A university neurobiology group wants to show that an insect's own ear can steer a machine. It needs a small wheeled research robot that carries the isolated ear of a desert locust, records its nerve and acts on it: one clap drives it forward, two claps drive it back. Students will build it in the department workshop, repair it themselves and load a fresh ear for every session.

The robot runs on a smooth laboratory floor and in a sound-proof chamber, close to a bench supply, so a trailing lead is acceptable. It is lifted by hand and may come down on any one wheel. Saline is handled on board.

It must carry two instruments that the group owns: a USB data converter, 169 × 96 × 31 mm with its terminals, and a single-board computer, 85.6 × 56.5 mm, 5 V, 4 A. The nerve is held by suction in the group's glass capillaries, 1.5 mm in diameter. The ear's signal must not share a supply with the motors.

| Need | Target or limit |
|---|---|
| Quantity | 2 a year |
| Envelope, leads included | 300 long × 300 wide × 240 mm high |
| Mass | 2.2 kg at most |
| Speed | 0.2 m/s at least |
| Floor joints to cross | 1 mm |
| Ear with saline | up to 3 g, eardrum at the liquid's surface |
| Suction on the nerve | adjustable to 0.5 bar, and held |
| Signal | gain of about 1,000 or 2,000, 150 to 1,050 Hz |
| Recording without attention to the ear's supply | 40 h |
| Bench supply | 9 V, 6 A at most; 30 V or reversed leads must not harm the boards |
| Emergency stop | reached from above; a 50 N push lifts no wheel |
| Changing the ear | 5 minutes, no tools |
| Parts and workshop time, without the group's instruments | €600 each |

# The design

**What the brief loads and limits**

At 2.2 kg the robot weighs 21.6 N. As it may land on one wheel, I size each wheel, axle and support for 22 N. Two robots a year and €600 each rule out moulds and dies. Everything is printed, cut, bent, turned, etched or bought.

**Two decks, with the ear above the noise**

| Layout | Result |
|---|---|
| One deck | Converter 96, amplifier 112 and ear 80 mm in a row take 288 of the 300 mm before any plug, and nothing screens the ear from the motor driver |
| Two decks | The upper sheet can be earthed as a screen; the robot is taller |

I take two decks. Ear, syringe and amplifier stand on a 1.5 mm aluminium sheet, 151 mm above the floor. Converter, computer and motor control lie on the lower deck, whose top is at 56 mm.

The lower deck is a 1.6 mm circuit board that is also the chassis and the drive housing's lid. One part thus carries the instruments, fuses and regulator. Its plated post hole earths the upper deck through a bare aluminium post. A matching post at the far front corner would strike a USB plug, so there is only one; two aluminium channels carry the rear.

**Straight runs on one small roller**

Two driven wheels, 46 mm in diameter, steer by their difference. The front support must reverse without jolting the ear.

| Front support | Result |
|---|---|
| Swivel castor | Swings half a turn at each reversal and pushes the nose sideways |
| Roller-rimmed wheel, axle across | Bumps over eight gaps in every turn of the wheel, all along a straight run |
| The same wheel, axle along the travel | One roller, or two side by side, rolls in a straight run; the gaps matter only in turns |

I choose the third. The wheel is 48 mm in diameter with eight barrel rollers. Between two rollers it sinks about 0.5 mm, and the 44 mm hub still clears the floor by 1.4 mm.

The wheel hangs on a spine ahead of the housing. With 22 N at the wheel, 31 mm ahead of the stay's eye, the eye's 10.5 × 7 mm section sees 22 × 31 / 86 = 8 MPa, low for PETG printed with its layers along the spine. If its collar bore nothing, the axle's 3 mm relief would see 22 × 13 / 2.65 = 108 MPa. Set down suddenly, the load doubles: 216 MPa is about the yield of stainless 303, so the collar must stay tight against the spine, where it takes most of the bending.

**Motors: enough push, no encoder**

Accelerating 2.2 kg at 1 m/s² takes 2.2 N. I add 0.7 N for rolling and 1 N for the lead: 3.9 N × 0.023 m / 2 = 0.045 N m per wheel. A 25 mm brushed gearmotor, 47:1, gives 0.1 N m rated and 0.3 peak. At 100 rpm the robot does 0.046 × π × 100 / 60 = 0.24 m/s.

If 22 N lands on a tyre's outer edge, 18.5 mm beyond the start of the 4 mm shaft's flat, the shaft sees 22 × 18.5 / 5.2 = 78 MPa, a third of mild steel's yield. A brass hexagon coupling is locked on the shaft's flat in the open; the wheel then slides over it and takes one axial screw. Moves are timed, which saves encoders.

**Keeping it on its wheels**

I estimate the centre of mass 23 mm ahead of the axle and 70 mm above it. The front wheel would lift at 9.81 × 23 / 93 = 2.4 m/s², so the controller ramps at 1 m/s². Backward balance is lost at atan(23/70) = 18°; the feet under the rear bar touch at just over 4°, so the robot falls back onto its front wheel.

The decks reach past the wheels. At 1.8 kg, or 17.7 N, about 10 N on a front corner of the upper deck, or 17.7 × 23 / 67 = 6 N on its rear edge, starts to tip the robot. With glass on board and students' hands there, it has four feet that end 3 mm above the floor: two near the lower deck's front corners and one under each end of the rear bar. At a 1 mm joint the front ones keep about 0.9 mm, even with the front wheel sunk between two rollers. Once the feet are down, the rear edge takes 17.7 × 59 / 36 = 29 N, with the lean of 4° counted in, and the near front corner, where the foot stands under the post, 17.7 × 82 / 23 = 63 N. The far front foot has only the board above it. With the board bent and the robot leaning 14°, (17.7 × 35 + 22 × 74) / 136 = 17 N on that corner puts 22 N on the foot, 95 mm from the stay. A strip of board 60 mm wide then sees 22 × 95 / 25.6 = 82 MPa, about a quarter of its strength.

Beside a drive wheel, outside both decks, the stop button's rim would lie 16 mm behind the axle, and 17.7 × 23 / 16 = 25 N there would lift the front wheel. So the button stands on an ear of the upper deck's near edge, 6 mm ahead of the axle. Its rim reaches 6 mm behind the axle, where 17.7 × 23 / 6 = 68 N lifts the front wheel, and 16 mm outside the line from the near wheel to the front one, where 17.7 × 54 / 16 = 60 N lifts the far wheel. Under 50 N I put the sheet at about 83 MPa, half its yield; the sum, with the button's hole in it, is still to be shown. The head ends 22 mm below the amplifier's lid beside it, but no lead hangs over it, and its wires stay under the earthed sheet. The supply socket sits low on the centre line at the rear, where the lead's pull hardly steers or tips the robot.

**Holding an ear and its nerve**

Four pillars in a small well hold the eardrum at the saline's surface. The capillary enters 2.5 mm lower, with 0.65 ml of saline above its axis. A 10 ml syringe sets the suction and a stopcock holds it: a 1 mm draw moves 186 mm² × 1 mm = 0.19 ml.

Cementing the glass would scrap the chip with each broken tip. Instead, an O-ring is squeezed round it between a screwed holder and a gland, and hand-loosening frees it. The chip stands loose in a pocket of the disc, with a strip of tape over the holder.

The amplifier has its own 9 V battery in a die-cast box, which screens it. A stock box drilled to order costs less than a machined one.

**Pieces, materials and processes**

| Pieces | Material | Process, and what it asks |
|---|---|---|
| Housing, rear bar, spine, wheel hubs, front hub halves, cradle, syringe clip | PETG | Filament printing; housing open upward, threads in brass inserts |
| Ear disc | PLA | Filament printing, flat |
| Ear chip | Resin | Resin printing; short open bore |
| Upper deck | Aluminium 5052 | Laser and bend, 1.5 mm inner radius |
| Motor plates | Aluminium 5052 | Laser, painted |
| Uprights | Aluminium 6063 | Stock channel, sawn, milled and drilled |
| Post, front feet | Aluminium 6061 | Turned |
| Axle | Stainless 303 | Turned from hexagon bar |
| Bush, couplings, stay sleeve | Brass C360 | Turned |
| Rollers | Acetal | Turned |
| Electrode gland and holder | Polycarbonate | Turned |
| Tyres, hub caps | Natural rubber | Turned from tube; cut from sheet |
| Guard | PET, 2 mm | Laser, folded hot |
| Three circuit boards | FR4 | Etched, drilled |
| Pads, battery cushion | Foam | Cut |

Gearmotors, driver, controller, switches, connectors, amplifier box, syringe, stopcock and needle are bought.

**Supply and leads**

The computer's 20 W takes about 2.5 A at 9 V through a 90 per cent regulator. A stalled motor takes 1.8 A at 6 V; behind the driver's voltage drop and the fuses I reckon with 1.6 A, or 3.2 A for both. The sum is 5.7 A, and the inlet is rated at 7 A. Under the lower deck lie a 6.3 A fuse, a polarity guard, a 4 A motor fuse and the 5 V regulator, none of them in the model yet. Each motor has a resettable fuse and a keyed plug behind the guard, so a drive can be changed without undoing the driver's terminals.

The ear's lead loops outside the decks, and the spare length of its screened cable is coiled on the amplifier's lid. At the joint between them, on the far side, about 75 mm of core lies open. The stop button's wires run up the near side, but noise at the joint is still to be tested.

**Building and servicing**

1. Motors go on their plates and into the housing; then come the rear bar, spine and front wheel.
2. The lower deck is screwed down with its post, front feet and computer, and the stay is tightened.
3. The controllers go on the guard and the converter slides in. Two M4 screws from below hold both; undoing them frees the converter and the guard and opens the way to the deck's screws. The converter's USB plug has to come out first.
4. Couplings, drive wheels, uprights and the upper deck with its stop button follow.
5. Amplifier, syringe and disc go on top. The ear is loaded last.

The amplifier's battery is changed by taking out four lid screws.

**Check against the brief**

| Target | Verdict |
|---|---|
| 2 a year | Met: no part needs a mould or die of its own |
| 300 × 300 × 240 mm | Met: about 250 × 260 × 205 with leads as laid; 271 wide with the syringe fully drawn |
| 2.2 kg | To be tested: 1.8 kg estimated |
| 0.2 m/s | Met: 0.24 at the motors' rated speed |
| 1 mm joints | Met, narrowly: least hub clearance 1.4 mm, or 1.3 with the play of pin and roller taken up; climbing takes 17 N × 6.7 mm / 2 = 0.06 N m of each drive wheel's 0.1 |
| 3 g, eardrum at surface | Met: 1.3 g when filled to the pillar tops |
| 0.5 bar, held | To be tested for leaks; the line's 0.5 ml must double, which takes 3 mm of the 56 mm stroke |
| Gain and band | Met nominally: 1,053 or 2,106, 150 to 1,052 Hz; noise to be tested |
| 40 h | Met: 550 mAh / 6 mA = 92 h |
| 9 V, 6 A | To be tested: 5.7 A with both motors stalled and the computer at full load, which rests on the driver's voltage drop; if the test shows more than 6 A, the controller must be set to shorter motor pulses, as nothing on board measures the current |
| 30 V or reversed | To be tested: the polarity guard covers reversed leads and the driver is rated to 35 V, but only fuses protect motors run at 30 V; the 5 V regulator must be chosen to bear 30 V, and the driver's own to shed 25 V × 0.04 A = 1 W |
| Stop, 50 N | Met, with the centre of mass as estimated: at the worst point of the button's rim it takes 17.7 × 54 / 16 = 60 N to lift a wheel |
| Ear change | To be tested; no tools needed |
| Ear's supply apart from the motors' | Met by the amplifier's battery; open for the converter, which the bench supply feeds through the computer: the group must allow that, or the converter needs a USB isolator with a supply of its own |
| One clap forward, two back | Not shown; the clap logic must be proved with the microphone, then with an ear |
| €600 | Not costed: parts and workshop hours have yet to be priced; printing, the stock box, and brushed motors without encoders serve it |

Trade-offs I accept:
- There is no brake. The stop also cuts the driver's logic, so the robot coasts against its gearing.
- Timed moves drift with load and lead drag.
- The bearings have no seals, so spilt saline must be wiped off. No cloth reaches the front rollers' bearing-steel pins; that stays open until they are changed for stainless ones.
- On three wheels the robot still leans until a foot touches, from about 10 N on a front corner of the upper deck or 6 N on its rear edge. The board's far front corner may give 15 mm under 22 N, which means a lean of up to 14° at a push of 17 N, and more under a harder one; whether the ear and its nerve bear that is to be tested. I don't count this as settled: if they don't, the board needs a stiffener from the stay to that foot.
- The post stands on the board 67 mm ahead of the stay, so the upper deck's front is springy.

design.py (build123d, millimetres) builds the pieces and their assembly, and ends with product, the parts list, where each made piece names the folder of its shop programs. Part 1 of 3:

FILE: design.py
"""A two-deck laboratory rover that hears with the isolated ear of a locust.

x runs to the rear, y across, z up. The drive axle lies over x = 0, and the ear end is the front.
"""
import math

from build123d import *


# ---------------------------------------------------------------- screws and inserts
M25_CLEAR, M3_CLEAR, M4_CLEAR, M5_CLEAR = 2.7, 3.4, 4.5, 5.5
M3_SINK, M3_COUNTERBORE = 6.72, 6.2  # for ISO 10642 and ISO 4762 heads
INSERT_D, INSERT_L, INSERT_HOLE = 4, 5, 7  # M3 heat-set insert
LEAD_IN = 0.4
CLINCH_HOLE, CLINCH_D = 4.2, 6.3  # M3 self-clinching nuts
PANEL_HOLE, PANEL_NUT_AF = 16.25, 19  # GX16 sockets and the 16 mm stop button
GRIP = 0.03  # by which a plug is larger than its socket
PEG_D, PEG_H, PRINT_PLAY = 6, 1.5, 0.25  # printed centring cones

# ---------------------------------------------------------------- drive
WHEEL_D, WHEEL_W, WHEEL_Y = 46, 19, 95  # WHEEL_Y: the outer face
AXLE_Z = WHEEL_D / 2
RIM_D, RIM_WALL, WHEEL_FACE, WHEEL_BOSS_D, WHEEL_RIB = 40, 2.5, 3, 19, 2
TYRE_W, TYRE_EDGE, TYRE_LEAD_IN = 18.5, 1.5, 1
DIAMOND, DIAMOND_PITCH, DIAMOND_DEPTH, WHEEL_TURN = 7.5, 12, 1.2, 5
COUPLING_AF, COUPLING_L, COUPLING_BORE, SHAFT_IN, SET_SCREW_IN = 12, 13, 4.03, 7, 3.5
COUPLING_PILOT, PILOT_PAST = 3.8, 0.6  # the drill ahead of the reamer
CAP_T, CAP_SQUEEZE = 1.5, 0.3  # the middle diamond's floor is a rubber cap over the wheel's screw
CAP_Z = WHEEL_W - DIAMOND_DEPTH - CAP_T
GEARBOX_D, GEARBOX_L, CAN_D, CAN_L = 25, 21, 24.4, 31  # 25GA-370 gearmotor
SHAFT_D, SHAFT_FLAT, SHAFT_L, PILOT_D, MOTOR_HOLES, RATIO = 4, 1.5, 12, 7, 17, 47
MOTOR_TAG_R, MOTOR_TAG_L, MOTOR_PILOT_D, GEAR_PLATE_T = 8.5, 3, 6.4, 2
HOUSING_X, HOUSING_Y, HOUSING_Z = (-24, 26.5), 71, 8
HOUSING_FRONT, HOUSING_WALL, HOUSING_FLOOR, SADDLE_L = -17, 3, 2, 22
BUMPER_X, BUMPER_Z, BUMPER_L = -28, 29, 12
LEAD_NOTCH_W, LEAD_NOTCH_Z, FRONT_NOTCH_W, FRONT_NOTCH_Z = 16, 21, 10, 48
PLATE_T, PLATE_W, PLATE_Z = 2, 45, (10, 51)
PLATE_SCREWS = [(x, z) for x in (-17.5, 17.5) for z in (15, 45)]
BAR_X, BAR_Y, BAR_Z = (HOUSING_X[1], 41.5), 93.5, (13, 43)
BAR_SCREW_Y, BAR_SCREW_Z, BAR_PEG_Z, BAR_GRIP = 56, 35, 22, 11
INLET_Z, INLET_WALL = sum(BAR_Z) / 2, 4  # the supply's socket, low and on the centre line, where its lead neither steers nor tips the robot

# ---------------------------------------------------------------- spine and front wheel
SPINE_NOSE, SPINE_W, SPINE_Z = -99, 12, (19, 30)
FOOT_X, FOOT_W, FOOT_Z = -35, 24, (16, 42)
FOOT_SCREW_Y, FOOT_SCREW_Z, FOOT_PEG_Z, FOOT_GRIP = 6.5, 36, 23, 11
STAY_X, EYE_D, EYE_TOP, SLEEVE_D = -81, 16, 26, 10
TIE_EYE_X, TIE_EYE_Z, TIE_EYE_D, TIE_EYE_T = -91.5, 17, 7, 2.5
AXLE_INSERT_D, NOSE_BOSS_L = 5.6, 9  # hole for an M4 heat-set insert, 6.3 over its knurl
OMNI_X, OMNI_D, OMNI_W, OMNI_HUB_D, OMNI_BEVEL = -112, 48, 17, 44, 2.5
OMNI_Z = OMNI_D / 2
ROLLERS, ROLLER_D, ROLLER_L, ROLLER_EDGE, ROLLER_PLAY = 8, 10, 10, 1, 0.3
ROLLER_R = (OMNI_D - ROLLER_D) / 2
PIN_D, PIN_L, PIN_PLAY, ROLLER_BORE = 2, 13.8, 0.2, 2.1  # DIN 5402 needle rollers, which are never longer than their size
OMNI_SCREW_R, OMNI_SCREW_AT = 9.5, 180 / ROLLERS
BUSH_D, BUSH_BORE, BUSH_SEAT_L, BUSH_FLANGE_D, BUSH_FLANGE_T, BUSH_PRESS = 8, 6, 8, 11, 1, 0.08
BUSH_L, BUSH_PILOT_D, BUSH_EDGE = OMNI_W + BUSH_FLANGE_T, BUSH_D - 0.05, 0.3  # it stands out behind the hub as far as its flange does in front
JOURNAL_D, JOURNAL_L, COLLAR_AF, COLLAR_L, STUD_D, STUD_L = 5.9, 19.6, 10, 3.2, 4, 8
RELIEF_D, RELIEF_W = 3, 1.5

# ---------------------------------------------------------------- decks and frame
BOARD_T = 1.6
DECK_X, DECK_Y, DECK_TOP = (-169, 23), 88, 56
DECK_UNDER = DECK_TOP - BOARD_T
SLEEVE_L = DECK_UNDER - EYE_TOP
DECK_SCREWS = [(x, y) for x in (-18, 18) for y in (-56, 56)]
PITCH = 2.54  # headers and rows of holes
ROW_X, ROW_Y, ROW_COUNTS, ROW_HOLE = -152, (81.5, 81.5 + PITCH), (36, 32), 1
ROW_HOLES = [(ROW_X + k * PITCH, side * y) for side, count in zip((-1, 1), ROW_COUNTS) for y in ROW_Y for k in range(count)]
CORNER_HEADERS = [(-163, -80), (-163, 80)]
SUPPLY_HEADER_AT, STOP_HEADER_AT = (-50, 30), (-54, -76)  # under the deck and on it
MOTOR_FEED_AT, COMPUTER_FEED_AT = (-126, -56), (-100, 14)
FEED_PITCH, LEG_HOLE = 4.8, 1.6
SHEET_T, BEND_R = 1.5, 1.5
EDGE_BREAK = 0.3  # round the upper deck, on both sides
TOP_X, TOP_Y, TOP_Z = (-164, 67), 89.5, 151
LIP_H, LIP_ANGLE, TAB_X, TAB_H, TAB_CORNER = 15, 100, 23, 18, 3
POST_AT, POST_D, POST_THREAD = (-148, -68), 7, 9
POST_L = TOP_Z - SHEET_T - DECK_TOP
FEET_AT, FEET_D, FEET_Z, FEET_GRIP = [POST_AT, (POST_AT[0], -POST_AT[1])], 10, 3, 4  # FEET_Z: above the floor, at the rear bar too; the near foot shares the post's hole
FEET_L = DECK_UNDER - FEET_Z
UPRIGHT_X, UPRIGHT_Y, UPRIGHT_DEEP, UPRIGHT_WALL = (24, 38), TOP_Y + BEND_R, 6, 1.5  # channel 14 x 6 x 1.5
UPRIGHT_Z = (17, TOP_Z - SHEET_T - BEND_R)
TONGUE_X, TONGUE_TOP, TONGUE_CORNER, SOCKET_PLAY = 28.5, 51, 1, 0.25  # inside the rear bar
TONGUE_SCREW = (33, 24.5)
RIVETS, RIVET_HOLE = [(28, 137.5), (34, 142)], 3.1
STOP_AT, STOP_HEAD_D, STOP_TRAVEL, STOP_TAG = (-6, -86, TOP_Z), 24, 3, (4, 29)  # so near the axle that 50 N on its rim lifts no wheel
STOP_EAR_D = 26  # the upper deck's ear round it
PAD_L, PAD_W, PAD_T = 40, 20, 2  # double-sided foam tape

# ---------------------------------------------------------------- lower deck's instruments
GUARD_T, GUARD_R, GUARD_Y, GUARD_X, GUARD_TOP_X = 2, 8, 84, (-42, 58), -36
GUARD_HEAD_HOLE, GUARD_KEY_HOLE, GUARD_SCREW_HOLE = 6.2, 6, 2.9
DAQ_X, DAQ_L, DAQ_H, DAQ_BOW = (-37, 50), 169, 31, 3  # NI USB-6211
DAQ_SEAM_Y, DAQ_SEAM_R, DAQ_FALL = 42, 240, 2  # its end caps
DAQ_Z, DAQ_PLAY = DECK_TOP + GUARD_T, 2  # DAQ_PLAY leaves 0.6 under the module screws' heads
GUARD_UNDER = DAQ_Z + DAQ_H + DAQ_PLAY
TERMINAL_Y, TERMINAL_Z, TERMINAL_PITCH, TERMINAL_WAYS, TERMINAL_OUT = 32, 66, 3.5, 16, 9
DAQ_USB_X, DAQ_USB_Z = -5, 73
USB_B_OUT, USB_B_L = 12, 19  # its angled plug
DAQ_SCREWS, DAQ_LIP = [(sum(DAQ_X) / 2, y) for y in (-79, 79)], 2  # M4, through deck and guard into nuts in the converter's mounting slots
SPACER_AF, SPACER_L = 5, 3  # tapped, so that it locks its screw to the guard as a stud
MODULE_Z = GUARD_UNDER + GUARD_T + SPACER_L
CARRIER_AT, CARRIER_SIZE, CARRIER_HOLES = (9, -48), (40, 48), (33, 41)
CARRIER_ROWS = [(k * PITCH, y) for k in range(-4, 5) for y in (-22, 19.5, 19.5 + PITCH)]
CONTROLLER_AT, CONTROLLER_ROWS, CONTROLLER_UP = (-2, 3), 22.86, 8.5  # Wemos D1 mini Pro, on the carrier
LOGIC_HEADER, RAIL_HEADER = (5, -15), (-8, -15)
BRIDGE_AT, BRIDGE_SIZE, BRIDGE_HOLES = (15, 0), 43, 37  # L298N module
ENABLE_Y = 2.5 * PITCH  # its enable pads, at both ends of the four inputs, each with a 5 V pad behind it
COMPUTER_AT, COMPUTER_SIZE = (-136, 5), (56.5, 85.6)  # UP board
COMPUTER_HOLES = [(x, y) for x in (-24.5, 24.5) for y in (-39.3, 18.7)]  # 49 x 58
COMPUTER_UP = 7.5
HEADER_H, PLUG_H = 7, 11
HANK_AT, HANK_WAY, HANK_D = (-97, -45, 80), (4, 3, 0), 19  # the tie round the spare coaxial lead
EDGE_TAPE_X = -70
MOTOR_PLUG_AT, MOTOR_PLUG_L = (65, 28, 77), 9  # in each motor's lead, behind the guard
MICROPHONE_SIZE, MICROPHONE_TILT = (13.5, 10), 30

# ---------------------------------------------------------------- amplifier
AMP_AT, AMP_SIZE, AMP_H, AMP_CORNER = (5, -6, TOP_Z + PAD_T), (112, 132), 33, 4
AMP_WALL, AMP_FLOOR, AMP_BOSS_R, AMP_BLEND, AMP_EDGE = 2, 2, 4.5, 2, 0.8
LID_SCREWS = [(x, y) for x in (-51, 51) for y in (-61, 61)]
LID_H, LID_LIP, LID_LIP_W, LID_SKIN, LID_PLAY, LID_THREAD = 4, 1.5, 1.5, 2, 0.25, 8
PANEL_Z, TOGGLE_PIVOT, TOGGLE_THROW = 17.5, 2.5, 24
LUG_PITCH = 4.7  # a toggle joins its middle lug to the one opposite the lever: with the lever up, to the lower one
INPUT_X, LAMP_X, POWER_X, GAIN_X, BNC_X = 19.5, 39.5, 24, -39, (-22, 0)
NEAR_HOLES = [(-31, 9.5), (-5.5, 4), (INPUT_X, PANEL_HOLE), (LAMP_X, 6.2)]  # two open holes, GX16 socket, lamp
FAR_HOLES = [(POWER_X, 6.35), (GAIN_X, 6.35), *((x, 9.7) for x in BNC_X)]  # toggles, BNC sockets
AMP_BOARD_AT, AMP_BOARD_SIZE, AMP_BOARD_HOLES, AMP_BOARD_HOLE = (16, -2), (60, 64), (52, 56), 3.2
STANDOFF_L = 4
AMP_BOARD_Z = AMP_FLOOR + STANDOFF_L
AMP_HEADERS = {"input": (2, -27, 3), "lamp": (15, -27, 2), "battery": (12, 27, 2), "output": (0, 27, 3), "gain": (-12, 27, 2)}  # x, y, ways
BATTERY_AT, BATTERY_SIZE = (-35, -8), (26.5, 45.5, 17.5)  # 6LR61 without its studs
CRADLE_WALL, CRADLE_EAR_Y, BARB = 1.4, (-30, 36), 0.8
CRADLE_L, END_STOP_H = 46.8, 2.5  # for the longest body of IEC 60086-2, 46.4
CUSHION_T = 20  # free; the lid squeezes it by 29 per cent on the thickest battery and 20 on the thinnest
AMP_PADS = [(x, y) for x in (-33, 33) for y in (-52, 52)]

# ---------------------------------------------------------------- ear and suction
DISC_AT, DISC_D, DISC_H = (-119, -23, TOP_Z + PAD_T), 80, 15
CHIP_AT = (-116, -40, DISC_AT[2] + DISC_H)
WELL, WELL_H, WELL_WALL, WELL_FLOOR = 20, 11.5, 1.8, 1.5
CHIP_FOOT, CHIP_FOOT_H = 16, 1.5  # drops into a pocket of the disc
PILLAR, PILLAR_PITCH, PILLAR_TOP = 1.6, 4, 6.5  # filled to the pillars' tops, 0.65 ml of saline stands over the glass tip
NECK_D, NECK_L, GLAND_AT, GLAND_D, GLAND_L = 4.4, 7, WELL / 2 + 4, 7.5, 15
STEM_Z, STEM_BORE = 4, 2  # 0.5 over the glass, short and open at both ends, so that it prints clean and the pulled tip passes freely
STEM_END = GLAND_AT + GLAND_L
NECK_SEAT_D, NECK_SEAT_L = NECK_D + 0.2, WELL / 2 + NECK_L - GLAND_AT  # the gland is cemented onto the chip's neck, turned so that the holder's port lies level
SOCKET_D, SOCKET_PITCH, SOCKET_THREAD, SOCKET_L = 5, 0.8, 7, 10  # M5 in the gland, for the electrode holder
SEAL_BORE, SEAL_CORD, SEAL_ROOM = 1.2, 1, 0.8  # the O-ring is stretched over the glass, and squeezed by a fifth between holder and gland
HOLDER_D, HOLDER_L, HOLDER_NECK, HOLDER_BORE = 8, 21, (6, 4), 1.8  # HOLDER_NECK: diameter, length
NOSE_D, NOSE_L, NOSE_THREAD = 3.9, SOCKET_L - SEAL_ROOM, 5.7
CUP_D, CUP_L, PORT_Z = 5.1, 8, 10.5  # for the lead and the suction tube
JAW_Y, JAW_W, JAW_H, JAW_SEAT, JAW_MOUTH = (34, 38.5), 10, 7.5, 4.8, 4.2  # at the disc's rim they pinch the lead's sheath
STRAP_L, STRAP_W, STRAP_T, STRAP_Y, STRAP_FOOT = 50, 16, 0.15, 30, 9  # clear tape across the stem
LEAD_D, TUBE_D = 5, 1.6  # the tube is PE-160, whose bore of 1.14 grips an 18 gauge needle
GLASS_D, GLASS_BORE, GLASS_L, GLASS_TIP = 1.5, 0.86, 32, 4  # GLASS_TIP: from the middle of the well
NERVE_D = 0.15  # the tip is broken back until its opening fits the nerve
SYRINGE_AT, SYRINGE_TILT = (-66, -66, 162), 3
BARREL_D, BARREL_BORE, BARREL_L, STROKE = 17, 15.4, 67, 56
DRAW = 1  # the working stroke: 0.19 ml, which leaves under 0.3 bar of suction in the line's 0.5 ml
LUER_D, LUER_L = (4.45, 4), 7.5  # ISO 80369-7, 6 per cent
COCK_Y, COCK_D, NEEDLE_Y, NEEDLE_L = 85, 9, 97, 42
NEEDLE_D, NEEDLE_BORE = 1.27, 0.84  # 18 gauge
CLIP_Y, CLIP_L, CLIP_WALL, CLIP_MOUTH = 44, 30, 1.2, 15  # it keeps barrels of 16 to 17.3

X, Y, Z = Vector(1, 0, 0), Vector(0, 1, 0), Vector(0, 0, 1)
CUT = Mode.SUBTRACT
UP = (Align.CENTER, Align.CENTER, Align.MIN)


# ================================================================ features
def both(half):
    return -half, half


def corners(size):
    return [(sx * size[0] / 2, sy * size[1] / 2) for sx in (-1, 1) for sy in (-1, 1)]


def polar(r, angle, z=0):
    return r * math.cos(math.radians(angle)), r * math.sin(math.radians(angle)), z


def block(x, y, z, mode=Mode.ADD):
    """A box between two values on each axis."""
    with Locations((sum(x) / 2, sum(y) / 2, sum(z) / 2)):
        Box(abs(x[1] - x[0]), abs(y[1] - y[0]), abs(z[1] - z[0]), mode=mode)


def boss(at, way, d, length, mode=Mode.ADD, end_d=None):
    """A cylinder, or a cone to end_d, that starts at a point."""
    with Locations(Plane(at, z_dir=way)):
        if end_d is None:
            Cylinder(d / 2, length, align=UP, mode=mode)
        else:
            Cone(d / 2, end_d / 2, length, align=UP, mode=mode)


def hole(at, way, d, depth, mouth=0):
    """A hole into a face, with a 90 degree mouth of that diameter."""
    boss(at, way, d, depth, CUT)
    if mouth:
        boss(at, way, mouth, (mouth - d) / 2, CUT, d)


def insert_hole(at, way):
    hole(at, way, INSERT_D, INSERT_HOLE, INSERT_D + 2 * LEAD_IN)


def peg(at, way, mode=Mode.ADD):
    """A centring cone, or its seat."""
    play = PRINT_PLAY if mode == CUT else 0
    boss(at, way, PEG_D + 2 * play, PEG_H + play, mode, PEG_D - 2 * PEG_H)


def turned(*points):
    """The solid of an outline of (radius, z) points about the z axis."""
    with BuildSketch(Plane.XZ) as outline:
        Polygon(*points, align=None)
    revolve(outline.sketch, Axis.Z)


# ================================================================ base
def make_drive_housing():
    """An open tub with a saddle for a gearbox at each end; the lower deck is its lid. Origin on the floor under the axle."""
    saddle_y, rear = HOUSING_Y - SADDLE_L, HOUSING_X[1]
    with BuildPart() as housing:
        with BuildSketch(Plane.XY.offset(HOUSING_Z)):
            with Locations(((HOUSING_FRONT + rear) / 2, 0)):
                Rectangle(rear - HOUSING_FRONT, 2 * HOUSING_Y)
            with Locations(*((sum(HOUSING_X) / 2, y) for y in both(HOUSING_Y - SADDLE_L / 2))):
                RectangleRounded(rear - HOUSING_X[0], SADDLE_L, 1)
        extrude(amount=DECK_UNDER - HOUSING_Z)
        for side in (-1, 1):
            block((BUMPER_X, HOUSING_FRONT), (side * (HOUSING_Y - BUMPER_L), side * HOUSING_Y), (HOUSING_Z, BUMPER_Z))
        with BuildSketch(Plane.XZ):  # the lower rear edge is bevelled
            Polygon((rear - 4, HOUSING_Z), (rear, HOUSING_Z), (rear, HOUSING_Z + 4), align=None)
        extrude(amount=HOUSING_Y, both=True, mode=CUT)
        # motor bay, gearbox saddles and the leads' ways in and out
        with BuildSketch(Plane.XZ) as bay:
            with Locations(((HOUSING_FRONT + rear) / 2, HOUSING_Z + HOUSING_FLOOR)):
                Rectangle(rear - HOUSING_FRONT - 2 * HOUSING_WALL, DECK_TOP, align=(Align.CENTER, Align.MIN))
            fillet(bay.vertices().group_by(Axis.Y)[0], 4)
        extrude(amount=saddle_y, both=True, mode=CUT)
        with BuildSketch(Plane.XZ):
            with Locations((0, AXLE_Z)):
                Circle((GEARBOX_D + 0.5) / 2)
                Rectangle(GEARBOX_D + 0.5, DECK_TOP, align=(Align.CENTER, Align.MIN))
        extrude(amount=HOUSING_Y, both=True, mode=CUT)
        block((HOUSING_FRONT, HOUSING_FRONT + 9), both(11), (HOUSING_Z, DECK_UNDER))  # pillar behind the spine
        block((rear - HOUSING_WALL - 1, rear), both(LEAD_NOTCH_W / 2), (LEAD_NOTCH_Z, DECK_TOP), CUT)
        with Locations((HOUSING_FRONT, SUPPLY_HEADER_AT[1], 0)):
            block((0, HOUSING_WALL), both(FRONT_NOTCH_W / 2), (FRONT_NOTCH_Z, DECK_TOP), CUT)
        for side in (-1, 1):
            hole((0, side * HOUSING_Y, AXLE_Z), -side * Y, GEARBOX_D + 0.5, 1, GEARBOX_D + 1.5)
            for x, z in PLATE_SCREWS:
                insert_hole((x, side * HOUSING_Y, z), -side * Y)
            insert_hole((rear, side * BAR_SCREW_Y, BAR_SCREW_Z), -X)
            insert_hole((HOUSING_FRONT, side * FOOT_SCREW_Y, FOOT_SCREW_Z), X)
            peg((rear, side * BAR_SCREW_Y, BAR_PEG_Z), -X, CUT)
            peg((HOUSING_FRONT, side * FOOT_SCREW_Y, FOOT_PEG_Z), X, CUT)
        for x, y in DECK_SCREWS:
            insert_hole((x, y, DECK_UNDER), -Z)
    return housing.part


def make_motor_plate():
    """Origin on the motor's axis; the middle holes are those of a 25 mm gearmotor's face."""
    with BuildPart() as plate:
        with BuildSketch():
            with Locations((0, sum(PLATE_Z) / 2 - AXLE_Z)):
                RectangleRounded(PLATE_W, PLATE_Z[1] - PLATE_Z[0], 3)
            Circle((PILOT_D + 0.4) / 2, mode=CUT)
            with Locations(*((x, z - AXLE_Z) for x, z in PLATE_SCREWS), *((x, 0) for x in both(MOTOR_HOLES / 2))):
                Circle(M3_CLEAR / 2, mode=CUT)
        extrude(amount=PLATE_T)
    return plate.part


def make_rear_bar():
    """Carries both uprights in sockets at its ends, with a foot under each, and the supply's inlet in its middle. Origin on the floor under the axle."""
    with BuildPart() as bar:
        block(BAR_X, both(BAR_Y), BAR_Z)
        chamfer(bar.edges(), 0.5)
        with BuildSketch(Plane.YZ.offset(BAR_X[1])):  # the feet
            with Locations(*((y, (BAR_Z[0] + 3 + FEET_Z) / 2) for y in both(BAR_Y - 6))):
                RectangleRounded(FEET_D, BAR_Z[0] + 3 - FEET_Z, 2)
        extrude(amount=-FEET_D)
        for side in (-1, 1):
            x = (TONGUE_X - SOCKET_PLAY, UPRIGHT_X[1] + SOCKET_PLAY)
            y = (side * (UPRIGHT_Y - UPRIGHT_DEEP - 2 * SOCKET_PLAY), side * UPRIGHT_Y)
            block(x, y, (UPRIGHT_Z[0], BAR_Z[1]), CUT)
            with BuildSketch(Plane((sum(x) / 2, sum(y) / 2, BAR_Z[1] - LEAD_IN))):
                Rectangle(x[1] - x[0], abs(y[1] - y[0]))
            extrude(amount=LEAD_IN, taper=-45, mode=CUT)
            hole((TONGUE_SCREW[0], side * BAR_Y, TONGUE_SCREW[1]), -side * Y, M3_CLEAR, 4, M3_SINK)
            hole((BAR_X[0], side * BAR_SCREW_Y, BAR_SCREW_Z), X, M3_CLEAR, BAR_GRIP)
            hole((BAR_X[0] + BAR_GRIP, side * BAR_SCREW_Y, BAR_SCREW_Z), X, M3_COUNTERBORE, 5)
            peg((BAR_X[0], side * BAR_SCREW_Y, BAR_PEG_Z), -X)
        half = PANEL_NUT_AF / 2 + PRINT_PLAY  # the inlet's nut drops into a slot, which keeps it from turning
        block((BAR_X[0], BAR_X[1] - INLET_WALL), both(half), (INLET_Z - half / math.cos(math.radians(30)), BAR_Z[1]), CUT)
        hole((BAR_X[1], 0, INLET_Z), -X, PANEL_HOLE, INLET_WALL, PANEL_HOLE + 2 * LEAD_IN)
    return bar.part


def make_spine():
    """Runs forward from the housing to the front wheel; the stay grips its eye. Origin on the floor under the axle."""
    with BuildPart() as spine:
        block((SPINE_NOSE, FOOT_X), both(SPINE_W / 2), SPINE_Z)
        chamfer(spine.edges().filter_by(Axis.X), 1)
        boss((STAY_X, 0, SPINE_Z[0]), Z, EYE_D, EYE_TOP - SPINE_Z[0])
        hole((STAY_X, 0, EYE_TOP), Z, EYE_D - 1, 10)
        hole((STAY_X, 0, EYE_TOP), -Z, M5_CLEAR, 10, M5_CLEAR + 2 * LEAD_IN)
        with BuildSketch(Plane.YZ.offset(FOOT_X)):
            with Locations((0, sum(FOOT_Z) / 2)):
                RectangleRounded(FOOT_W, FOOT_Z[1] - FOOT_Z[0], 2)
        extrude(amount=HOUSING_FRONT - FOOT_X)
        boss((TIE_EYE_X, -TIE_EYE_T / 2, TIE_EYE_Z), Y, TIE_EYE_D, TIE_EYE_T)
        block((SPINE_NOSE, SPINE_NOSE + NOSE_BOSS_L), both(SPINE_W / 2), (OMNI_Z - SPINE_W / 2, OMNI_Z + SPINE_W / 2))
        hole((TIE_EYE_X, -SPINE_W / 2, TIE_EYE_Z), Y, 3.5, SPINE_W)
        hole((SPINE_NOSE, 0, OMNI_Z), X, AXLE_INSERT_D, STUD_L + 1.5, AXLE_INSERT_D + 2 * LEAD_IN)
        for y in both(FOOT_SCREW_Y):
            hole((HOUSING_FRONT, y, FOOT_SCREW_Z), -X, M3_CLEAR, FOOT_GRIP)
            hole((HOUSING_FRONT - FOOT_GRIP, y, FOOT_SCREW_Z), -X, M3_COUNTERBORE, 8)
            peg((HOUSING_FRONT, y, FOOT_PEG_Z), X)
    return spine.part


def make_stay_sleeve():
    """Stands round the stay, between the spine's eye and the lower deck."""
    with BuildPart() as sleeve:
        Cylinder(SLEEVE_D / 2, SLEEVE_L, align=UP)
        chamfer(sleeve.edges().filter_by(GeomType.CIRCLE), 0.3)
        hole((0, 0, SLEEVE_L), -Z, M5_CLEAR, SLEEVE_L, M5_CLEAR + 2 * LEAD_IN)
    return sleeve.part


def make_wheel_hub():
    """z = 0 is the inner face. The outer face is closed and has five sunk diamonds."""
    rim, inside = RIM_D / 2, WHEEL_W - WHEEL_FACE
    shoulder = WHEEL_W - TYRE_W
    with BuildPart() as hub:
        turned((0, 0), (rim + TYRE_LEAD_IN, 0), (rim + TYRE_LEAD_IN, shoulder), (rim, shoulder + TYRE_LEAD_IN), (rim, WHEEL_W - 0.5), (rim - 0.5, WHEEL_W), (0, WHEEL_W))
        with BuildSketch():  # hollow between boss and rim, with four ribs
            Circle(rim - RIM_WALL)
            Circle(WHEEL_BOSS_D / 2, mode=CUT)
            for angle in (45, -45):
                Rectangle(RIM_D, WHEEL_RIB, rotation=angle, mode=CUT)
        extrude(amount=inside, mode=CUT)
        with BuildSketch(Plane.XY.offset(WHEEL_W)):
            with Locations((0, 0), *PolarLocations(DIAMOND_PITCH, 4, rotate=False).locations):
                Rectangle(DIAMOND, DIAMOND, rotation=45)
        extrude(amount=-DIAMOND_DEPTH, mode=CUT)
        with BuildSketch():  # pocket for the coupling, which it takes any of six ways round
            RegularPolygon((COUPLING_AF + PRINT_PLAY) / 2, 6, major_radius=False)
        extrude(amount=COUPLING_L, mode=CUT)
        with BuildSketch():
            RegularPolygon((COUPLING_AF + PRINT_PLAY) / 2 + LEAD_IN, 6, major_radius=False)
        extrude(amount=LEAD_IN, taper=45, mode=CUT)
        with BuildSketch(Plane.XY.offset(CAP_Z)):  # the wheel's screw lies under the cap
            Rectangle(DIAMOND, DIAMOND, rotation=45)
        extrude(amount=CAP_T, mode=CUT)
        hole((0, 0, CAP_Z), -Z, M3_CLEAR, CAP_Z - COUPLING_L, M3_SINK)
    return hub.part


def make_hub_cap():
    with BuildPart() as cap:
        with BuildSketch():
            RectangleRounded(DIAMOND + CAP_SQUEEZE, DIAMOND + CAP_SQUEEZE, 0.5)
        extrude(amount=CAP_T)
    return cap.part


def make_coupling():
    """A set screw fixes it on the flat of the 4 mm motor shaft; then the wheel goes over it and is screwed to its end."""
    with BuildPart() as coupling:
        with BuildSketch():
            RegularPolygon(COUPLING_AF / 2, 6, major_radius=False)
        extrude(amount=COUPLING_L)
        hole((0, 0, 0), Z, COUPLING_BORE, SHAFT_IN, COUPLING_BORE + 2 * LEAD_IN)
        hole((0, 0, SHAFT_IN), Z, COUPLING_PILOT, PILOT_PAST)
        hole((0, 0, COUPLING_L), -Z, 3, COUPLING_L, 3 + 2 * LEAD_IN)
        hole((0, 0, SET_SCREW_IN), Y, 3, COUPLING_AF)
    return coupling.part


def make_tyre():
    with BuildPart() as tyre:
        Cylinder(WHEEL_D / 2, TYRE_W, align=UP)
        fillet(tyre.edges().filter_by(GeomType.CIRCLE), TYRE_EDGE)
        hole((0, 0, 0), Z, RIM_D, TYRE_W, RIM_D + 2 * TYRE_LEAD_IN)
    return tyre.part


def make_front_hub():
    """One of two equal halves that shut the rollers' pins in; z = 0 is the face where they meet."""
    half, rim, room = OMNI_W / 2, OMNI_HUB_D / 2, ROLLER_D / 2 + 0.4
    with BuildPart() as pocket:
        with BuildSketch(Plane.XZ):
            with Locations((ROLLER_R + room, 0)):
                SlotOverall(4 * room, 2 * room)
        extrude(amount=ROLLER_L / 2 + ROLLER_PLAY, both=True)
        fillet(pocket.faces().filter_by(Plane.XZ).edges(), ROLLER_EDGE + ROLLER_PLAY)
        boss((ROLLER_R, -(PIN_L + PIN_PLAY) / 2, 0), Y, PIN_D + PIN_PLAY, PIN_L + PIN_PLAY)
    with BuildPart() as hub:
        turned((0, 0), (rim, 0), (rim, half - OMNI_BEVEL), (rim - OMNI_BEVEL, half), (0, half))
        with PolarLocations(0, ROLLERS):
            add(pocket.part, mode=CUT)
        for z, way in ((0, Z), (half, -Z)):
            hole((0, 0, z), way, BUSH_D, half, BUSH_D + 2 * LEAD_IN)
        for angle in (OMNI_SCREW_AT, OMNI_SCREW_AT + 180):
            hole(polar(OMNI_SCREW_R, angle, half), -Z, M3_CLEAR, half, M3_SINK)
            insert_hole(polar(OMNI_SCREW_R, angle + 90), Z)
    return hub.part


def make_roller():
    """A barrel whose crown lies on the front wheel's circle."""
    end = math.sqrt((OMNI_D / 2) ** 2 - (ROLLER_L / 2) ** 2) - ROLLER_R
    with BuildPart() as roller:
        with BuildSketch(Plane.XZ) as outline:
            with BuildLine():
                ThreePointArc((end, -ROLLER_L / 2), (ROLLER_D / 2, 0), (end, ROLLER_L / 2))
                Polyline((end, ROLLER_L / 2), (ROLLER_BORE / 2, ROLLER_L / 2), (ROLLER_BORE / 2, -ROLLER_L / 2), (end, -ROLLER_L / 2))
            make_face()
            fillet(outline.vertices().group_by(Axis.X)[-1], ROLLER_EDGE)
        revolve(axis=Axis.Z)
    return roller.part


def make_bush():
    """The front wheel's one bearing: its seat is pressed into the hub's front half, and its pilot centres the rear half. z = 0 is the underside of the flange. The seat is knurled, and drawn plain."""
    bore, pilot, seat, flange = (d / 2 for d in (BUSH_BORE, BUSH_PILOT_D, BUSH_D + BUSH_PRESS, BUSH_FLANGE_D))
    with BuildPart() as bush:
        turned(
            (bore + BUSH_EDGE, -BUSH_L), (pilot - BUSH_EDGE, -BUSH_L), (pilot, BUSH_EDGE - BUSH_L), (pilot, -BUSH_SEAT_L), (seat, LEAD_IN - BUSH_SEAT_L), (seat, 0),
            (flange, 0), (flange, BUSH_FLANGE_T), (bore, BUSH_FLANGE_T), (bore, BUSH_EDGE - BUSH_L),
        )
    return bush.part


def axle_half(*shoulders):
    """The outline from a stud's tip to the journal; shoulders are (radius, distance from the tip)."""
    stud, relief = STUD_D / 2, RELIEF_D / 2
    return [(0, 0), (stud - 0.5, 0), (stud, 0.5), (stud, STUD_L - RELIEF_W), (relief, STUD_L - RELIEF_W), (relief, STUD_L), *shoulders]


def make_axle():
    """An M4 stud at each end, and a hexagon collar for the spanner; z = 0 is the collar's face that seats on the spine."""
    tip = COLLAR_L + JOURNAL_L + STUD_L
    rear = axle_half((JOURNAL_D / 2, STUD_L))
    front = axle_half((JOURNAL_D / 2 - 0.2, STUD_L), (JOURNAL_D / 2, STUD_L + 0.2))
    with BuildPart() as axle:
        turned(*((r, s - STUD_L) for r, s in rear), *((r, tip - s) for r, s in reversed(front)))
        with BuildSketch():
            RegularPolygon(COLLAR_AF / 2, 6, major_radius=False)
        extrude(amount=COLLAR_L)
    return axle.part


# ================================================================ decks and frame
def circuit_board(size, centre, screws, screw_d, rows=()):
    with BuildPart() as board:
        with BuildSketch():
            with Locations(centre):
                RectangleRounded(*size, 1)
            with Locations(*screws):
                Circle(screw_d / 2, mode=CUT)
            if rows:
                with Locations(*rows):
                    Circle(ROW_HOLE / 2, mode=CUT)
        extrude(amount=BOARD_T)
    return board.part


def deck_holes():
    """(x, y, diameter) of every screw that passes the lower deck."""
    computer = [(COMPUTER_AT[0] + x, COMPUTER_AT[1] + y, M25_CLEAR) for x, y in COMPUTER_HOLES]
    return [*((x, y, M3_CLEAR) for x, y in (*DECK_SCREWS, *FEET_AT)), *((x, y, M4_CLEAR) for x, y in DAQ_SCREWS), (STAY_X, 0, M5_CLEAR), *computer]


def make_lower_deck():
    """A circuit board that is also the chassis. The fuses, the polarity guard and the computer's 5 V regulator lie on its underside; the post's hole is plated, and earths the upper deck."""
    with BuildPart() as deck:
        with BuildSketch():
            with Locations((sum(DECK_X) / 2, 0)):
                RectangleRounded(DECK_X[1] - DECK_X[0], 2 * DECK_Y, 1)
            for x, y, d in deck_holes():
                with Locations((x, y)):
                    Circle(d / 2, mode=CUT)
            with Locations(*ROW_HOLES):
                Circle(ROW_HOLE / 2, mode=CUT)
            with Locations(MOTOR_FEED_AT), GridLocations(FEED_PITCH, 0, 2, 1):  # the motors' lead
                Circle(LEG_HOLE / 2, mode=CUT)
        extrude(amount=BOARD_T)
    return deck.part


def make_post():
    with BuildPart() as post:
        Cylinder(POST_D / 2, POST_L, align=UP)
        chamfer(post.edges().filter_by(GeomType.CIRCLE), 0.3)
        for z, way in ((0, Z), (POST_L, -Z)):
            hole((0, 0, z), way, 3, POST_THREAD)
            hole((0, 0, z), way, 2.5, POST_THREAD + 2)
    return post.part


def make_front_foot():
    """Hangs under the lower deck and catches the robot when it tips; its screw goes up its bore. z = 0 is its lower end."""
    with BuildPart() as foot:
        Cylinder(FEET_D / 2, FEET_L, align=UP)
        chamfer(foot.edges().filter_by(GeomType.CIRCLE), 0.3)
        hole((0, 0, 0), Z, M3_COUNTERBORE, FEET_L - FEET_GRIP)
        hole((0, 0, 0), Z, M3_CLEAR, FEET_L)
    return foot.part


def make_near_upright():
    """A channel that opens inward; its foot is cut back to a tongue for the rear bar. y = 0 is the outer face."""
    with BuildPart() as channel:
        block(UPRIGHT_X, (0, UPRIGHT_DEEP), UPRIGHT_Z)
        block((UPRIGHT_X[0] + UPRIGHT_WALL, UPRIGHT_X[1] - UPRIGHT_WALL), (UPRIGHT_WALL, UPRIGHT_DEEP), UPRIGHT_Z, CUT)
        with BuildSketch(Plane.XZ):
            with Locations((TONGUE_X, TONGUE_TOP)):
                RectangleRounded(TONGUE_X, TONGUE_TOP, TONGUE_CORNER, align=Align.MAX)
            with Locations(*RIVETS):
                Circle(RIVET_HOLE / 2)
            with Locations(TONGUE_SCREW):
                Circle(CLINCH_HOLE / 2)
        extrude(amount=-UPRIGHT_DEEP, mode=CUT)
    return channel.part


def make_far_upright():
    near = make_near_upright()
    with BuildPart() as channel:
        mirror(near, Plane.YZ)
    return channel.part


def make_upper_deck():
    """One sheet with a lip at the front, a tab on each side at the rear and an ear for the stop button; z = 0 is its underside."""
    outer_r = BEND_R + SHEET_T
    root = TOP_X[0] + outer_r
    with BuildPart() as deck:
        block((root, TOP_X[1]), both(TOP_Y), (0, SHEET_T))
        hole((*POST_AT, 0), Z, M3_CLEAR, SHEET_T)
        front = deck.faces().sort_by(Axis.X)[0]
        lip_axis = Axis((root, 0, -BEND_R), -Y)
        revolve(front, lip_axis, LIP_ANGLE)
        extrude(front.rotate(lip_axis, LIP_ANGLE), LIP_H)
        for side in (-1, 1):
            with BuildSketch(Plane.XZ.offset(-side * TOP_Y)):
                with Locations((TAB_X, 0)):
                    Rectangle(TOP_X[1] - TAB_X, SHEET_T, align=Align.MIN)
            revolve(axis=Axis((0, side * TOP_Y, -BEND_R), -side * X), revolution_arc=90)
            with BuildSketch(Plane.XZ.offset(-side * UPRIGHT_Y)) as tab:
                with Locations((TAB_X, SHEET_T - TAB_H)):
                    Rectangle(TOP_X[1] - TAB_X, TAB_H - outer_r, align=Align.MIN)
                fillet(tab.vertices().group_by(Axis.Y)[0].sort_by(Axis.X)[-1], TAB_CORNER)
                with Locations(*((x, z - TOP_Z + SHEET_T) for x, z in RIVETS)):
                    Circle(RIVET_HOLE / 2, mode=CUT)
            extrude(amount=SHEET_T, dir=side * Y)
        rim = deck.faces().filter_by(lambda face: any(math.isclose(edge.length, SHEET_T) for edge in face.edges())).edges()
        rim = rim.filter_by(lambda edge: not (edge.is_closed or math.isclose(edge.length, SHEET_T) or math.isclose(edge.center().X, TAB_X)))
        chamfer(rim, EDGE_BREAK)  # the tabs' front edges and the ear's are broken too, and drawn square
        boss((*STOP_AT[:2], 0), Z, STOP_EAR_D, SHEET_T)
        hole((*STOP_AT[:2], 0), Z, PANEL_HOLE, SHEET_T)
    return deck.part


def module_screws():
    """Where the carrier board and the bridge are screwed to the guard."""
    return [(at[0] + x, at[1] + y) for at, size in ((CARRIER_AT, CARRIER_HOLES), (BRIDGE_AT, (BRIDGE_HOLES, BRIDGE_HOLES))) for x, y in corners(size)]


def make_guard():
    """A clear sheet folded round the converter's back; its upper leg carries the controllers, and the converter's two screws clamp its lower leg. z = 0 lies on the deck."""
    high = GUARD_UNDER + GUARD_T - DECK_TOP
    with BuildPart() as guard:
        with BuildSketch(Plane.XZ):
            with Locations((GUARD_X[1], high / 2)):
                RectangleRounded(150, high, GUARD_R + GUARD_T, align=(Align.MAX, Align.CENTER))
            with Locations((GUARD_X[1] - GUARD_T, high / 2)):
                RectangleRounded(150, high - 2 * GUARD_T, GUARD_R, align=(Align.MAX, Align.CENTER), mode=CUT)
            with Locations((GUARD_X[0], 0)):
                Rectangle(100, high, align=(Align.MAX, Align.MIN), mode=CUT)
            with Locations((GUARD_TOP_X, high / 2)):
                Rectangle(100, high, align=(Align.MAX, Align.MIN), mode=CUT)
        extrude(amount=GUARD_Y, both=True)
        for x, y in DECK_SCREWS:  # the heads of the deck's screws locate it
            hole((x, y, 0), Z, GUARD_HEAD_HOLE, GUARD_T)
        for x, y in DAQ_SCREWS:
            hole((x, y, 0), Z, M4_CLEAR, GUARD_T)
        for x, y in module_screws():  # with a hole for the key below each
            hole((x, y, high), -Z, GUARD_SCREW_HOLE, GUARD_T)
            hole((x, y, 0), Z, GUARD_KEY_HOLE, GUARD_T)
    return guard.part


def foam(thickness):
    with BuildPart() as pad:
        with BuildSketch():
            RectangleRounded(PAD_L, PAD_W, 1)
        extrude(amount=thickness)
    return pad.part


def make_pad():
    return foam(PAD_T)


def make_carrier_board():
    return circuit_board(CARRIER_SIZE, (0, 0), corners(CARRIER_HOLES), M25_CLEAR, CARRIER_ROWS)


# ================================================================ amplifier
def amplifier_room(inset=0):
    """The outline of the box's inside, with a boss for a lid screw in each corner."""
    with BuildSketch() as room:
        Rectangle(AMP_SIZE[0] - 2 * (AMP_WALL + inset), AMP_SIZE[1] - 2 * (AMP_WALL + inset))
        with Locations(*LID_SCREWS):
            Circle(AMP_BOSS_R + inset, mode=CUT)
        fillet(room.vertices(), AMP_BLEND)
    return room.sketch


def amplifier_standoffs():
    return [(AMP_BOARD_AT[0] + x, AMP_BOARD_AT[1] + y) for x, y in corners(AMP_BOARD_HOLES)]


def cradle_screws():
    return [(BATTERY_AT[0], BATTERY_AT[1] + y) for y in CRADLE_EAR_Y]


def make_amplifier_box():
    """The screen round the amplifier: a stock die-cast enclosure, painted outside only, which its seller drills to order. Origin in the middle of its underside. Its draft is left out."""
    room = amplifier_room()
    with BuildPart() as box:
        with BuildSketch():
            RectangleRounded(*AMP_SIZE, AMP_CORNER)
        extrude(amount=AMP_H)
        chamfer(box.edges().group_by(Axis.Z)[0], AMP_EDGE)
        chamfer(box.edges().group_by(Axis.Z)[-1], 0.3)
        with BuildSketch(Plane.XY.offset(AMP_FLOOR)):
            add(room)
        extrude(amount=AMP_H, mode=CUT)
        for x, y in LID_SCREWS:
            hole((x, y, AMP_H), -Z, 3, LID_THREAD)
            hole((x, y, AMP_H), -Z, 2.5, LID_THREAD + 2)
        for side, holes in ((-1, NEAR_HOLES), (1, FAR_HOLES)):
            for x, d in holes:
                hole((x, side * AMP_SIZE[1] / 2, PANEL_Z), -side * Y, d, AMP_WALL + 0.5)
        for x, y in amplifier_standoffs() + cradle_screws():
            hole((x, y, 0), Z, M3_CLEAR, AMP_FLOOR)
    return box.part


def make_amplifier_lid():
    """Comes with the box. z = 0 lies on the box; a lip below it finds the box's walls."""
    lip, hollow = amplifier_room(LID_PLAY), amplifier_room(LID_PLAY + LID_LIP_W)
    with BuildPart() as lid:
        with BuildSketch():
            RectangleRounded(*AMP_SIZE, AMP_CORNER)
        extrude(amount=LID_H)
        chamfer(lid.edges().group_by(Axis.Z)[-1], AMP_EDGE)
        chamfer(lid.edges().group_by(Axis.Z)[0], 0.3)
        extrude(lip, LID_LIP, dir=-Z)
        with BuildSketch(Plane.XY.offset(-LID_LIP)):
            add(hollow)
        extrude(amount=LID_LIP + LID_H - LID_SKIN, dir=Z, mode=CUT)
        for x, y in LID_SCREWS:
            hole((x, y, LID_H), -Z, M3_CLEAR, LID_H, M3_SINK)
    return lid.part


def make_amplifier_board():
    """Gain 10, high-pass 150 Hz, gain 3.9, then gain 27 or 54 with a low-pass of 1,052 Hz."""
    return circuit_board(AMP_BOARD_SIZE, (0, 0), corners(AMP_BOARD_HOLES), AMP_BOARD_HOLE)


def make_battery_cradle():
    """Two barbed arms keep a 9 V block between end stops, and the lid's cushion presses it down."""
    half, length, high = BATTERY_SIZE[0] / 2, CRADLE_L / 2, CRADLE_WALL + BATTERY_SIZE[2] + 0.1
    with BuildPart() as cradle:
        with BuildSketch():
            RectangleRounded(2 * (half + CRADLE_WALL), 2 * (length + CRADLE_WALL), 1)
            with Locations((0, sum(CRADLE_EAR_Y) / 2)):
                SlotCenterToCenter(CRADLE_EAR_Y[1] - CRADLE_EAR_Y[0], 9, rotation=90)
            with Locations(*((0, y) for y in CRADLE_EAR_Y)):
                Circle(M3_CLEAR / 2, mode=CUT)
        extrude(amount=CRADLE_WALL)
        with BuildSketch(Plane.YZ):
            top = CRADLE_WALL + END_STOP_H
            Polygon((length, 0), (length + CRADLE_WALL, 0), (length + CRADLE_WALL, top), (length + 0.6, top), (length, top - 1), align=None)
            mirror(about=Plane.YZ)
        extrude(amount=8, both=True)
        with BuildSketch(Plane.XZ):
            Polygon((half, 0), (half + CRADLE_WALL, 0), (half + CRADLE_WALL, high + 3), (half + 0.6, high + 3), (half - BARB, high + BARB), (half, high), align=None)
            mirror(about=Plane.YZ)
        extrude(amount=10, both=True)
    return cradle.part


def make_battery_cushion():
    """Soft foam, stuck under the lid."""
    return foam(CUSHION_T)


# ================================================================ ear and suction
def make_ear_disc():
    """The chip stands loose in its pocket, and two jaws at the rim take the lead's pull."""
    x, y = CHIP_AT[0] - DISC_AT[0], CHIP_AT[1] - DISC_AT[1]
    with BuildPart() as disc:
        Cylinder(DISC_D / 2, DISC_H, align=UP)
        chamfer(disc.edges().filter_by(GeomType.CIRCLE), 0.5)
        with BuildSketch(Plane((x, y, DISC_H))):
            RectangleRounded(CHIP_FOOT + 2 * PRINT_PLAY, CHIP_FOOT + 2 * PRINT_PLAY, 1)
        extrude(amount=-CHIP_FOOT_H - PRINT_PLAY, mode=CUT)
        with BuildSketch(Plane((x, JAW_Y[1], DISC_H), x_dir=X, z_dir=-Y)):
            mouth = JAW_MOUTH / 2
            Rectangle(JAW_W, JAW_H, align=(Align.CENTER, Align.MIN))
            with Locations((0, STEM_Z)):
                Circle(JAW_SEAT / 2, mode=CUT)
            Polygon((-mouth, STEM_Z), (mouth, STEM_Z), (mouth, JAW_H - 1), (mouth + 0.8, JAW_H), (-mouth - 0.8, JAW_H), (-mouth, JAW_H - 1), align=None, mode=CUT)
        extrude(amount=JAW_Y[1] - JAW_Y[0])
    return disc.part


def make_ear_chip():
    """The saline well with four pillars for the ear, and a neck for the electrode's gland."""
    with BuildPart() as chip:
        with BuildSketch():
            RectangleRounded(WELL, WELL, 0.5)
        extrude(amount=WELL_H)
        with BuildSketch():
            RectangleRounded(CHIP_FOOT, CHIP_FOOT, 1)
        extrude(amount=-CHIP_FOOT_H)
        chamfer(chip.edges().group_by(Axis.Z)[0], LEAD_IN)
        with BuildSketch(Plane.XY.offset(WELL_FLOOR)):
            RectangleRounded(WELL - 2 * WELL_WALL, WELL - 2 * WELL_WALL, 1)
        extrude(amount=WELL_H, mode=CUT)
        with BuildSketch(Plane.XY.offset(WELL_FLOOR)):
            with GridLocations(PILLAR_PITCH, PILLAR_PITCH, 2, 2):
                RectangleRounded(PILLAR, PILLAR, 0.3)
        extrude(amount=PILLAR_TOP - WELL_FLOOR)
        block(both(1.2), (WELL / 2, GLAND_AT), (0, STEM_Z))  # a rib under the neck
        boss((0, WELL / 2, STEM_Z), Y, NECK_D, NECK_L)
        hole((0, WELL / 2 - WELL_WALL, STEM_Z), Y, STEM_BORE, WELL_WALL + NECK_L)
    return chip.part


def make_electrode_gland():
    """Screws onto the electrode holder as its cap, and squeezes the O-ring round the glass."""
    with BuildPart() as gland:
        Cylinder(GLAND_D / 2, GLAND_L, align=UP)
        hole((0, 0, 0), Z, NECK_SEAT_D, NECK_SEAT_L, NECK_SEAT_D + 2 * LEAD_IN)
        for d, depth in ((SOCKET_D, SOCKET_THREAD), (SOCKET_D - SOCKET_PITCH, SOCKET_L), (HOLDER_BORE, GLAND_L)):
            hole((0, 0, GLAND_L), -Z, d, depth)
    return gland.part

def make_electrode_holder():
    """The suction chamber behind the capillary; z = 0 is the shoulder that seats on the gland. Lead and tube are cemented into it, and the silver wire stands out of its nose.
    Half a turn of the chip frees the glass to slide; unscrewed, the glass draws off and leaves the wire bare."""
    outside, neck, screw, nose, bore, cup = (d / 2 for d in (HOLDER_D, HOLDER_NECK[0], SOCKET_D, NOSE_D, HOLDER_BORE, CUP_D))
    with BuildPart() as holder:
        turned(
            (bore, -NOSE_L), (nose - 0.2, -NOSE_L), (nose, 0.2 - NOSE_L), (nose, -NOSE_THREAD), (screw, screw - nose - NOSE_THREAD), (screw, -RELIEF_W), (nose, -RELIEF_W), (nose, 0),
            (neck, 0), (neck, HOLDER_NECK[1]), (outside, HOLDER_NECK[1]), (outside, HOLDER_L), (cup, HOLDER_L), (cup, HOLDER_L - CUP_L), (bore, HOLDER_L - CUP_L - 1),
        )
        hole((0, 0, PORT_Z), X, TUBE_D, outside)
    return holder.part


def make_syringe_clip():
    """Holds the barrel high enough for the stopcock's handle to turn; its saddle takes the plunger's pull and the handle's twist. Origin on the deck."""
    rise = SYRINGE_AT[2] - TOP_Z + CLIP_Y * math.sin(math.radians(SYRINGE_TILT))
    seat = Plane((0, 0, rise), x_dir=X, z_dir=(-Y).rotate(Axis.X, SYRINGE_TILT))
    catch = math.sqrt((BARREL_D / 2) ** 2 - (CLIP_MOUTH / 2) ** 2)
    cock = seat.offset(CLIP_Y - COCK_Y)
    with BuildPart() as clip:
        with BuildSketch(seat):
            Circle(BARREL_D / 2 + CLIP_WALL)
            with Locations((0, -BARREL_D / 2)):
                Rectangle(9, 10, align=(Align.CENTER, Align.MAX))
            Circle(BARREL_D / 2, mode=CUT)
            Polygon((-CLIP_MOUTH / 2, catch), (CLIP_MOUTH / 2, catch), (CLIP_MOUTH / 2 + 0.6, catch + 1.2), (BARREL_D, catch + 1.2), (0, 3 * BARREL_D), (-BARREL_D, catch + 1.2), (-CLIP_MOUTH / 2 - 0.6, catch + 1.2), align=None, mode=CUT)
        extrude(amount=CLIP_L / 2, both=True)
        with BuildSketch(seat):
            with Locations((0, -BARREL_D / 2 - 2)):
                Rectangle(16, 10, align=(Align.CENTER, Align.MAX))
        extrude(amount=CLIP_L / 2, both=True)
        block(both(5.5), (0, COCK_Y - CLIP_Y), (0, 2))
        with Locations(cock):
            block(both(5.5), (-20, -0.5), both(7))
        boss(cock.origin - 6 * X, X, COCK_D, 12, CUT)
        boss(cock.offset(-8).origin, cock.z_dir, 7, 16, CUT)
        split(bisect_by=Plane.XY)
    return clip.part


# ================================================================ bought: gearmotor (z = 0 is its face)
def make_gearbox_plate():
    """Is screwed to the motor before the gear train goes on."""
    with BuildPart() as plate:
        boss((0, 0, -GEARBOX_L), Z, GEARBOX_D - 1.2, GEAR_PLATE_T)
        hole((0, 0, -GEARBOX_L), Z, MOTOR_PILOT_D, GEAR_PLATE_T)
        for x in both(MOTOR_HOLES / 2):
            hole((x, 0, -GEARBOX_L), Z, M25_CLEAR, GEAR_PLATE_T)
    return plate.part


def make_pinion():
    with BuildPart() as pinion:
        boss((0, 0, GEAR_PLATE_T + 0.3 - GEARBOX_L), Z, 4, 3.1)
        hole((0, 0, -GEARBOX_L), Z, 2 - GRIP, 10)
    return pinion.part


def make_gearbox():
    """Shell, front and middle plates, and the lay shafts with their wheels; the teeth are left out."""
    back, wall = -GEARBOX_L, 0.6
    with BuildPart() as gearbox:
        boss((0, 0, back), Z, GEARBOX_D, GEARBOX_L)
        boss((0, 0, 0), Z, PILOT_D, 2.5)
        for z, depth in ((back, 5.5), (back + 6.5, 9.5)):  # two rooms, with the middle plate between them
            hole((0, 0, z), Z, GEARBOX_D - 2 * wall, depth)
        for y, wheels in ((7, [(back + 2.8, 9.6), (back + 9, 9), (back + 13.5, 3.6)]), (-7, [(back + 7, 9), (back + 11, 9)])):  # lay shafts with their wheels
            boss((0, y, back + GEAR_PLATE_T), Z, 2, GEARBOX_L - GEAR_PLATE_T)
            for z, d in wheels:
                boss((0, y, z), Z, d, 1.5)
        hole((0, 0, 2.5), -Z, SHAFT_D + 0.06, 9)
        hole((0, 0, back + 5), Z, 2.06, 2)
        for x in both(MOTOR_HOLES / 2):
            hole((x, 0, 0), -Z, 3, 4.5)
    return gearbox.part


def make_output_shaft():
    with BuildPart() as shaft:
        boss((0, 0, -9), Z, SHAFT_D, SHAFT_L + 9)
        chamfer(shaft.edges().group_by(Axis.Z)[-1], 0.3)
        block(both(SHAFT_D), (SHAFT_FLAT, SHAFT_D), (4, SHAFT_L), CUT)
        boss((0, 0, -7.6), Z, 10, 2.5)  # last wheel
        boss((0, 0, 5.5 - GEARBOX_L), Z, 2, 8)
        boss((0, 0, 2.6), Z, 6, 0.5)  # retaining ring
    return shaft.part


def make_motor_stator():
    """Steel can with two magnets, bushes, brush cap and tags; a 100 nF disc lies across the tags."""
    front, back = -GEARBOX_L, -GEARBOX_L - CAN_L
    with BuildPart() as stator:
        boss((0, 0, back), Z, CAN_D, CAN_L)
        boss((0, 0, back - 1.5), Z, 6.5, 1.5)
        hole((0, 0, back + 2), Z, CAN_D - 1.6, CAN_L - 3.5)
        with BuildSketch(Plane.XY.offset(back + 9)):
            Circle(CAN_D / 2 - 0.7)
            Circle(8.8, mode=CUT)
            Rectangle(6, CAN_D, mode=CUT)
        extrude(amount=18)
        boss((0, 0, front), Z, MOTOR_PILOT_D, 1.5)
        hole((0, 0, front + 1.5), -Z, 2.06, CAN_L + 2)
        for x in both(MOTOR_HOLES / 2):
            hole((x, 0, front), -Z, 2.5, 2)
        for side in (-1, 1):
            block(both(1), (side * 2.3, side * 9), (back + 1.5, back + 5))  # brush
            block(both(1.2), (side * MOTOR_TAG_R - 0.3, side * MOTOR_TAG_R + 0.3), (back - MOTOR_TAG_L, back))
        boss((7, 0, back - 2), Z, 5, 2)
    return stator.part


def make_motor_rotor():
    """Shaft, commutator and three wound poles."""
    back = -GEARBOX_L - CAN_L
    with BuildPart() as rotor:
        boss((0, 0, back - 0.4), Z, 2, CAN_L + 5.2)
        boss((0, 0, back + 2.2), Z, 4.5, 5)
        boss((0, 0, back + 7), Z, 13, 22.3)
        with BuildSketch(Plane.XY.offset(back + 10)):
            Circle(8.5)
            with PolarLocations(8.5, 3):
                Rectangle(6, 2, mode=CUT)
        extrude(amount=16)
    return rotor.part


def make_motor_fuse():
    """A resettable disc in series with the motor: one leg is soldered to the upper tag, and the wire to the other."""
    z = -GEARBOX_L - CAN_L - MOTOR_TAG_L
    with BuildPart() as fuse:
        boss((-7, 0, z - 2), Z, 9.4, 3)
        block((-4.8, -4.2), (0, MOTOR_TAG_R + 0.9), (z, z + 0.6))
        block((-4.8, 1), (MOTOR_TAG_R + 0.3, MOTOR_TAG_R + 0.9), (z, z + 0.6))
        block((-9.8, -9.2), (0, 7), (z, z + 0.6))
    return fuse.part


def make_motor_plug():
    """Two poles with a key; z = 0 meets the socket, and the wires leave upward."""
    with BuildPart() as plug:
        block(both(2), both(3.5), (0, MOTOR_PLUG_L))
        block(both(1.2 + GRIP / 2), both(2.6), (-6, 0))
        block((0, 1.2), (0, 3), (-6, 0))
    return plug.part


def make_motor_socket():
    with BuildPart() as socket:
        block(both(2), both(3.5), (-MOTOR_PLUG_L, 0))
        block(both(1.2), both(2.6), (-6.5, 0), CUT)
        block((-0.1, 1.2), (0, 3.1), (-6.5, 0), CUT)
    return socket.part
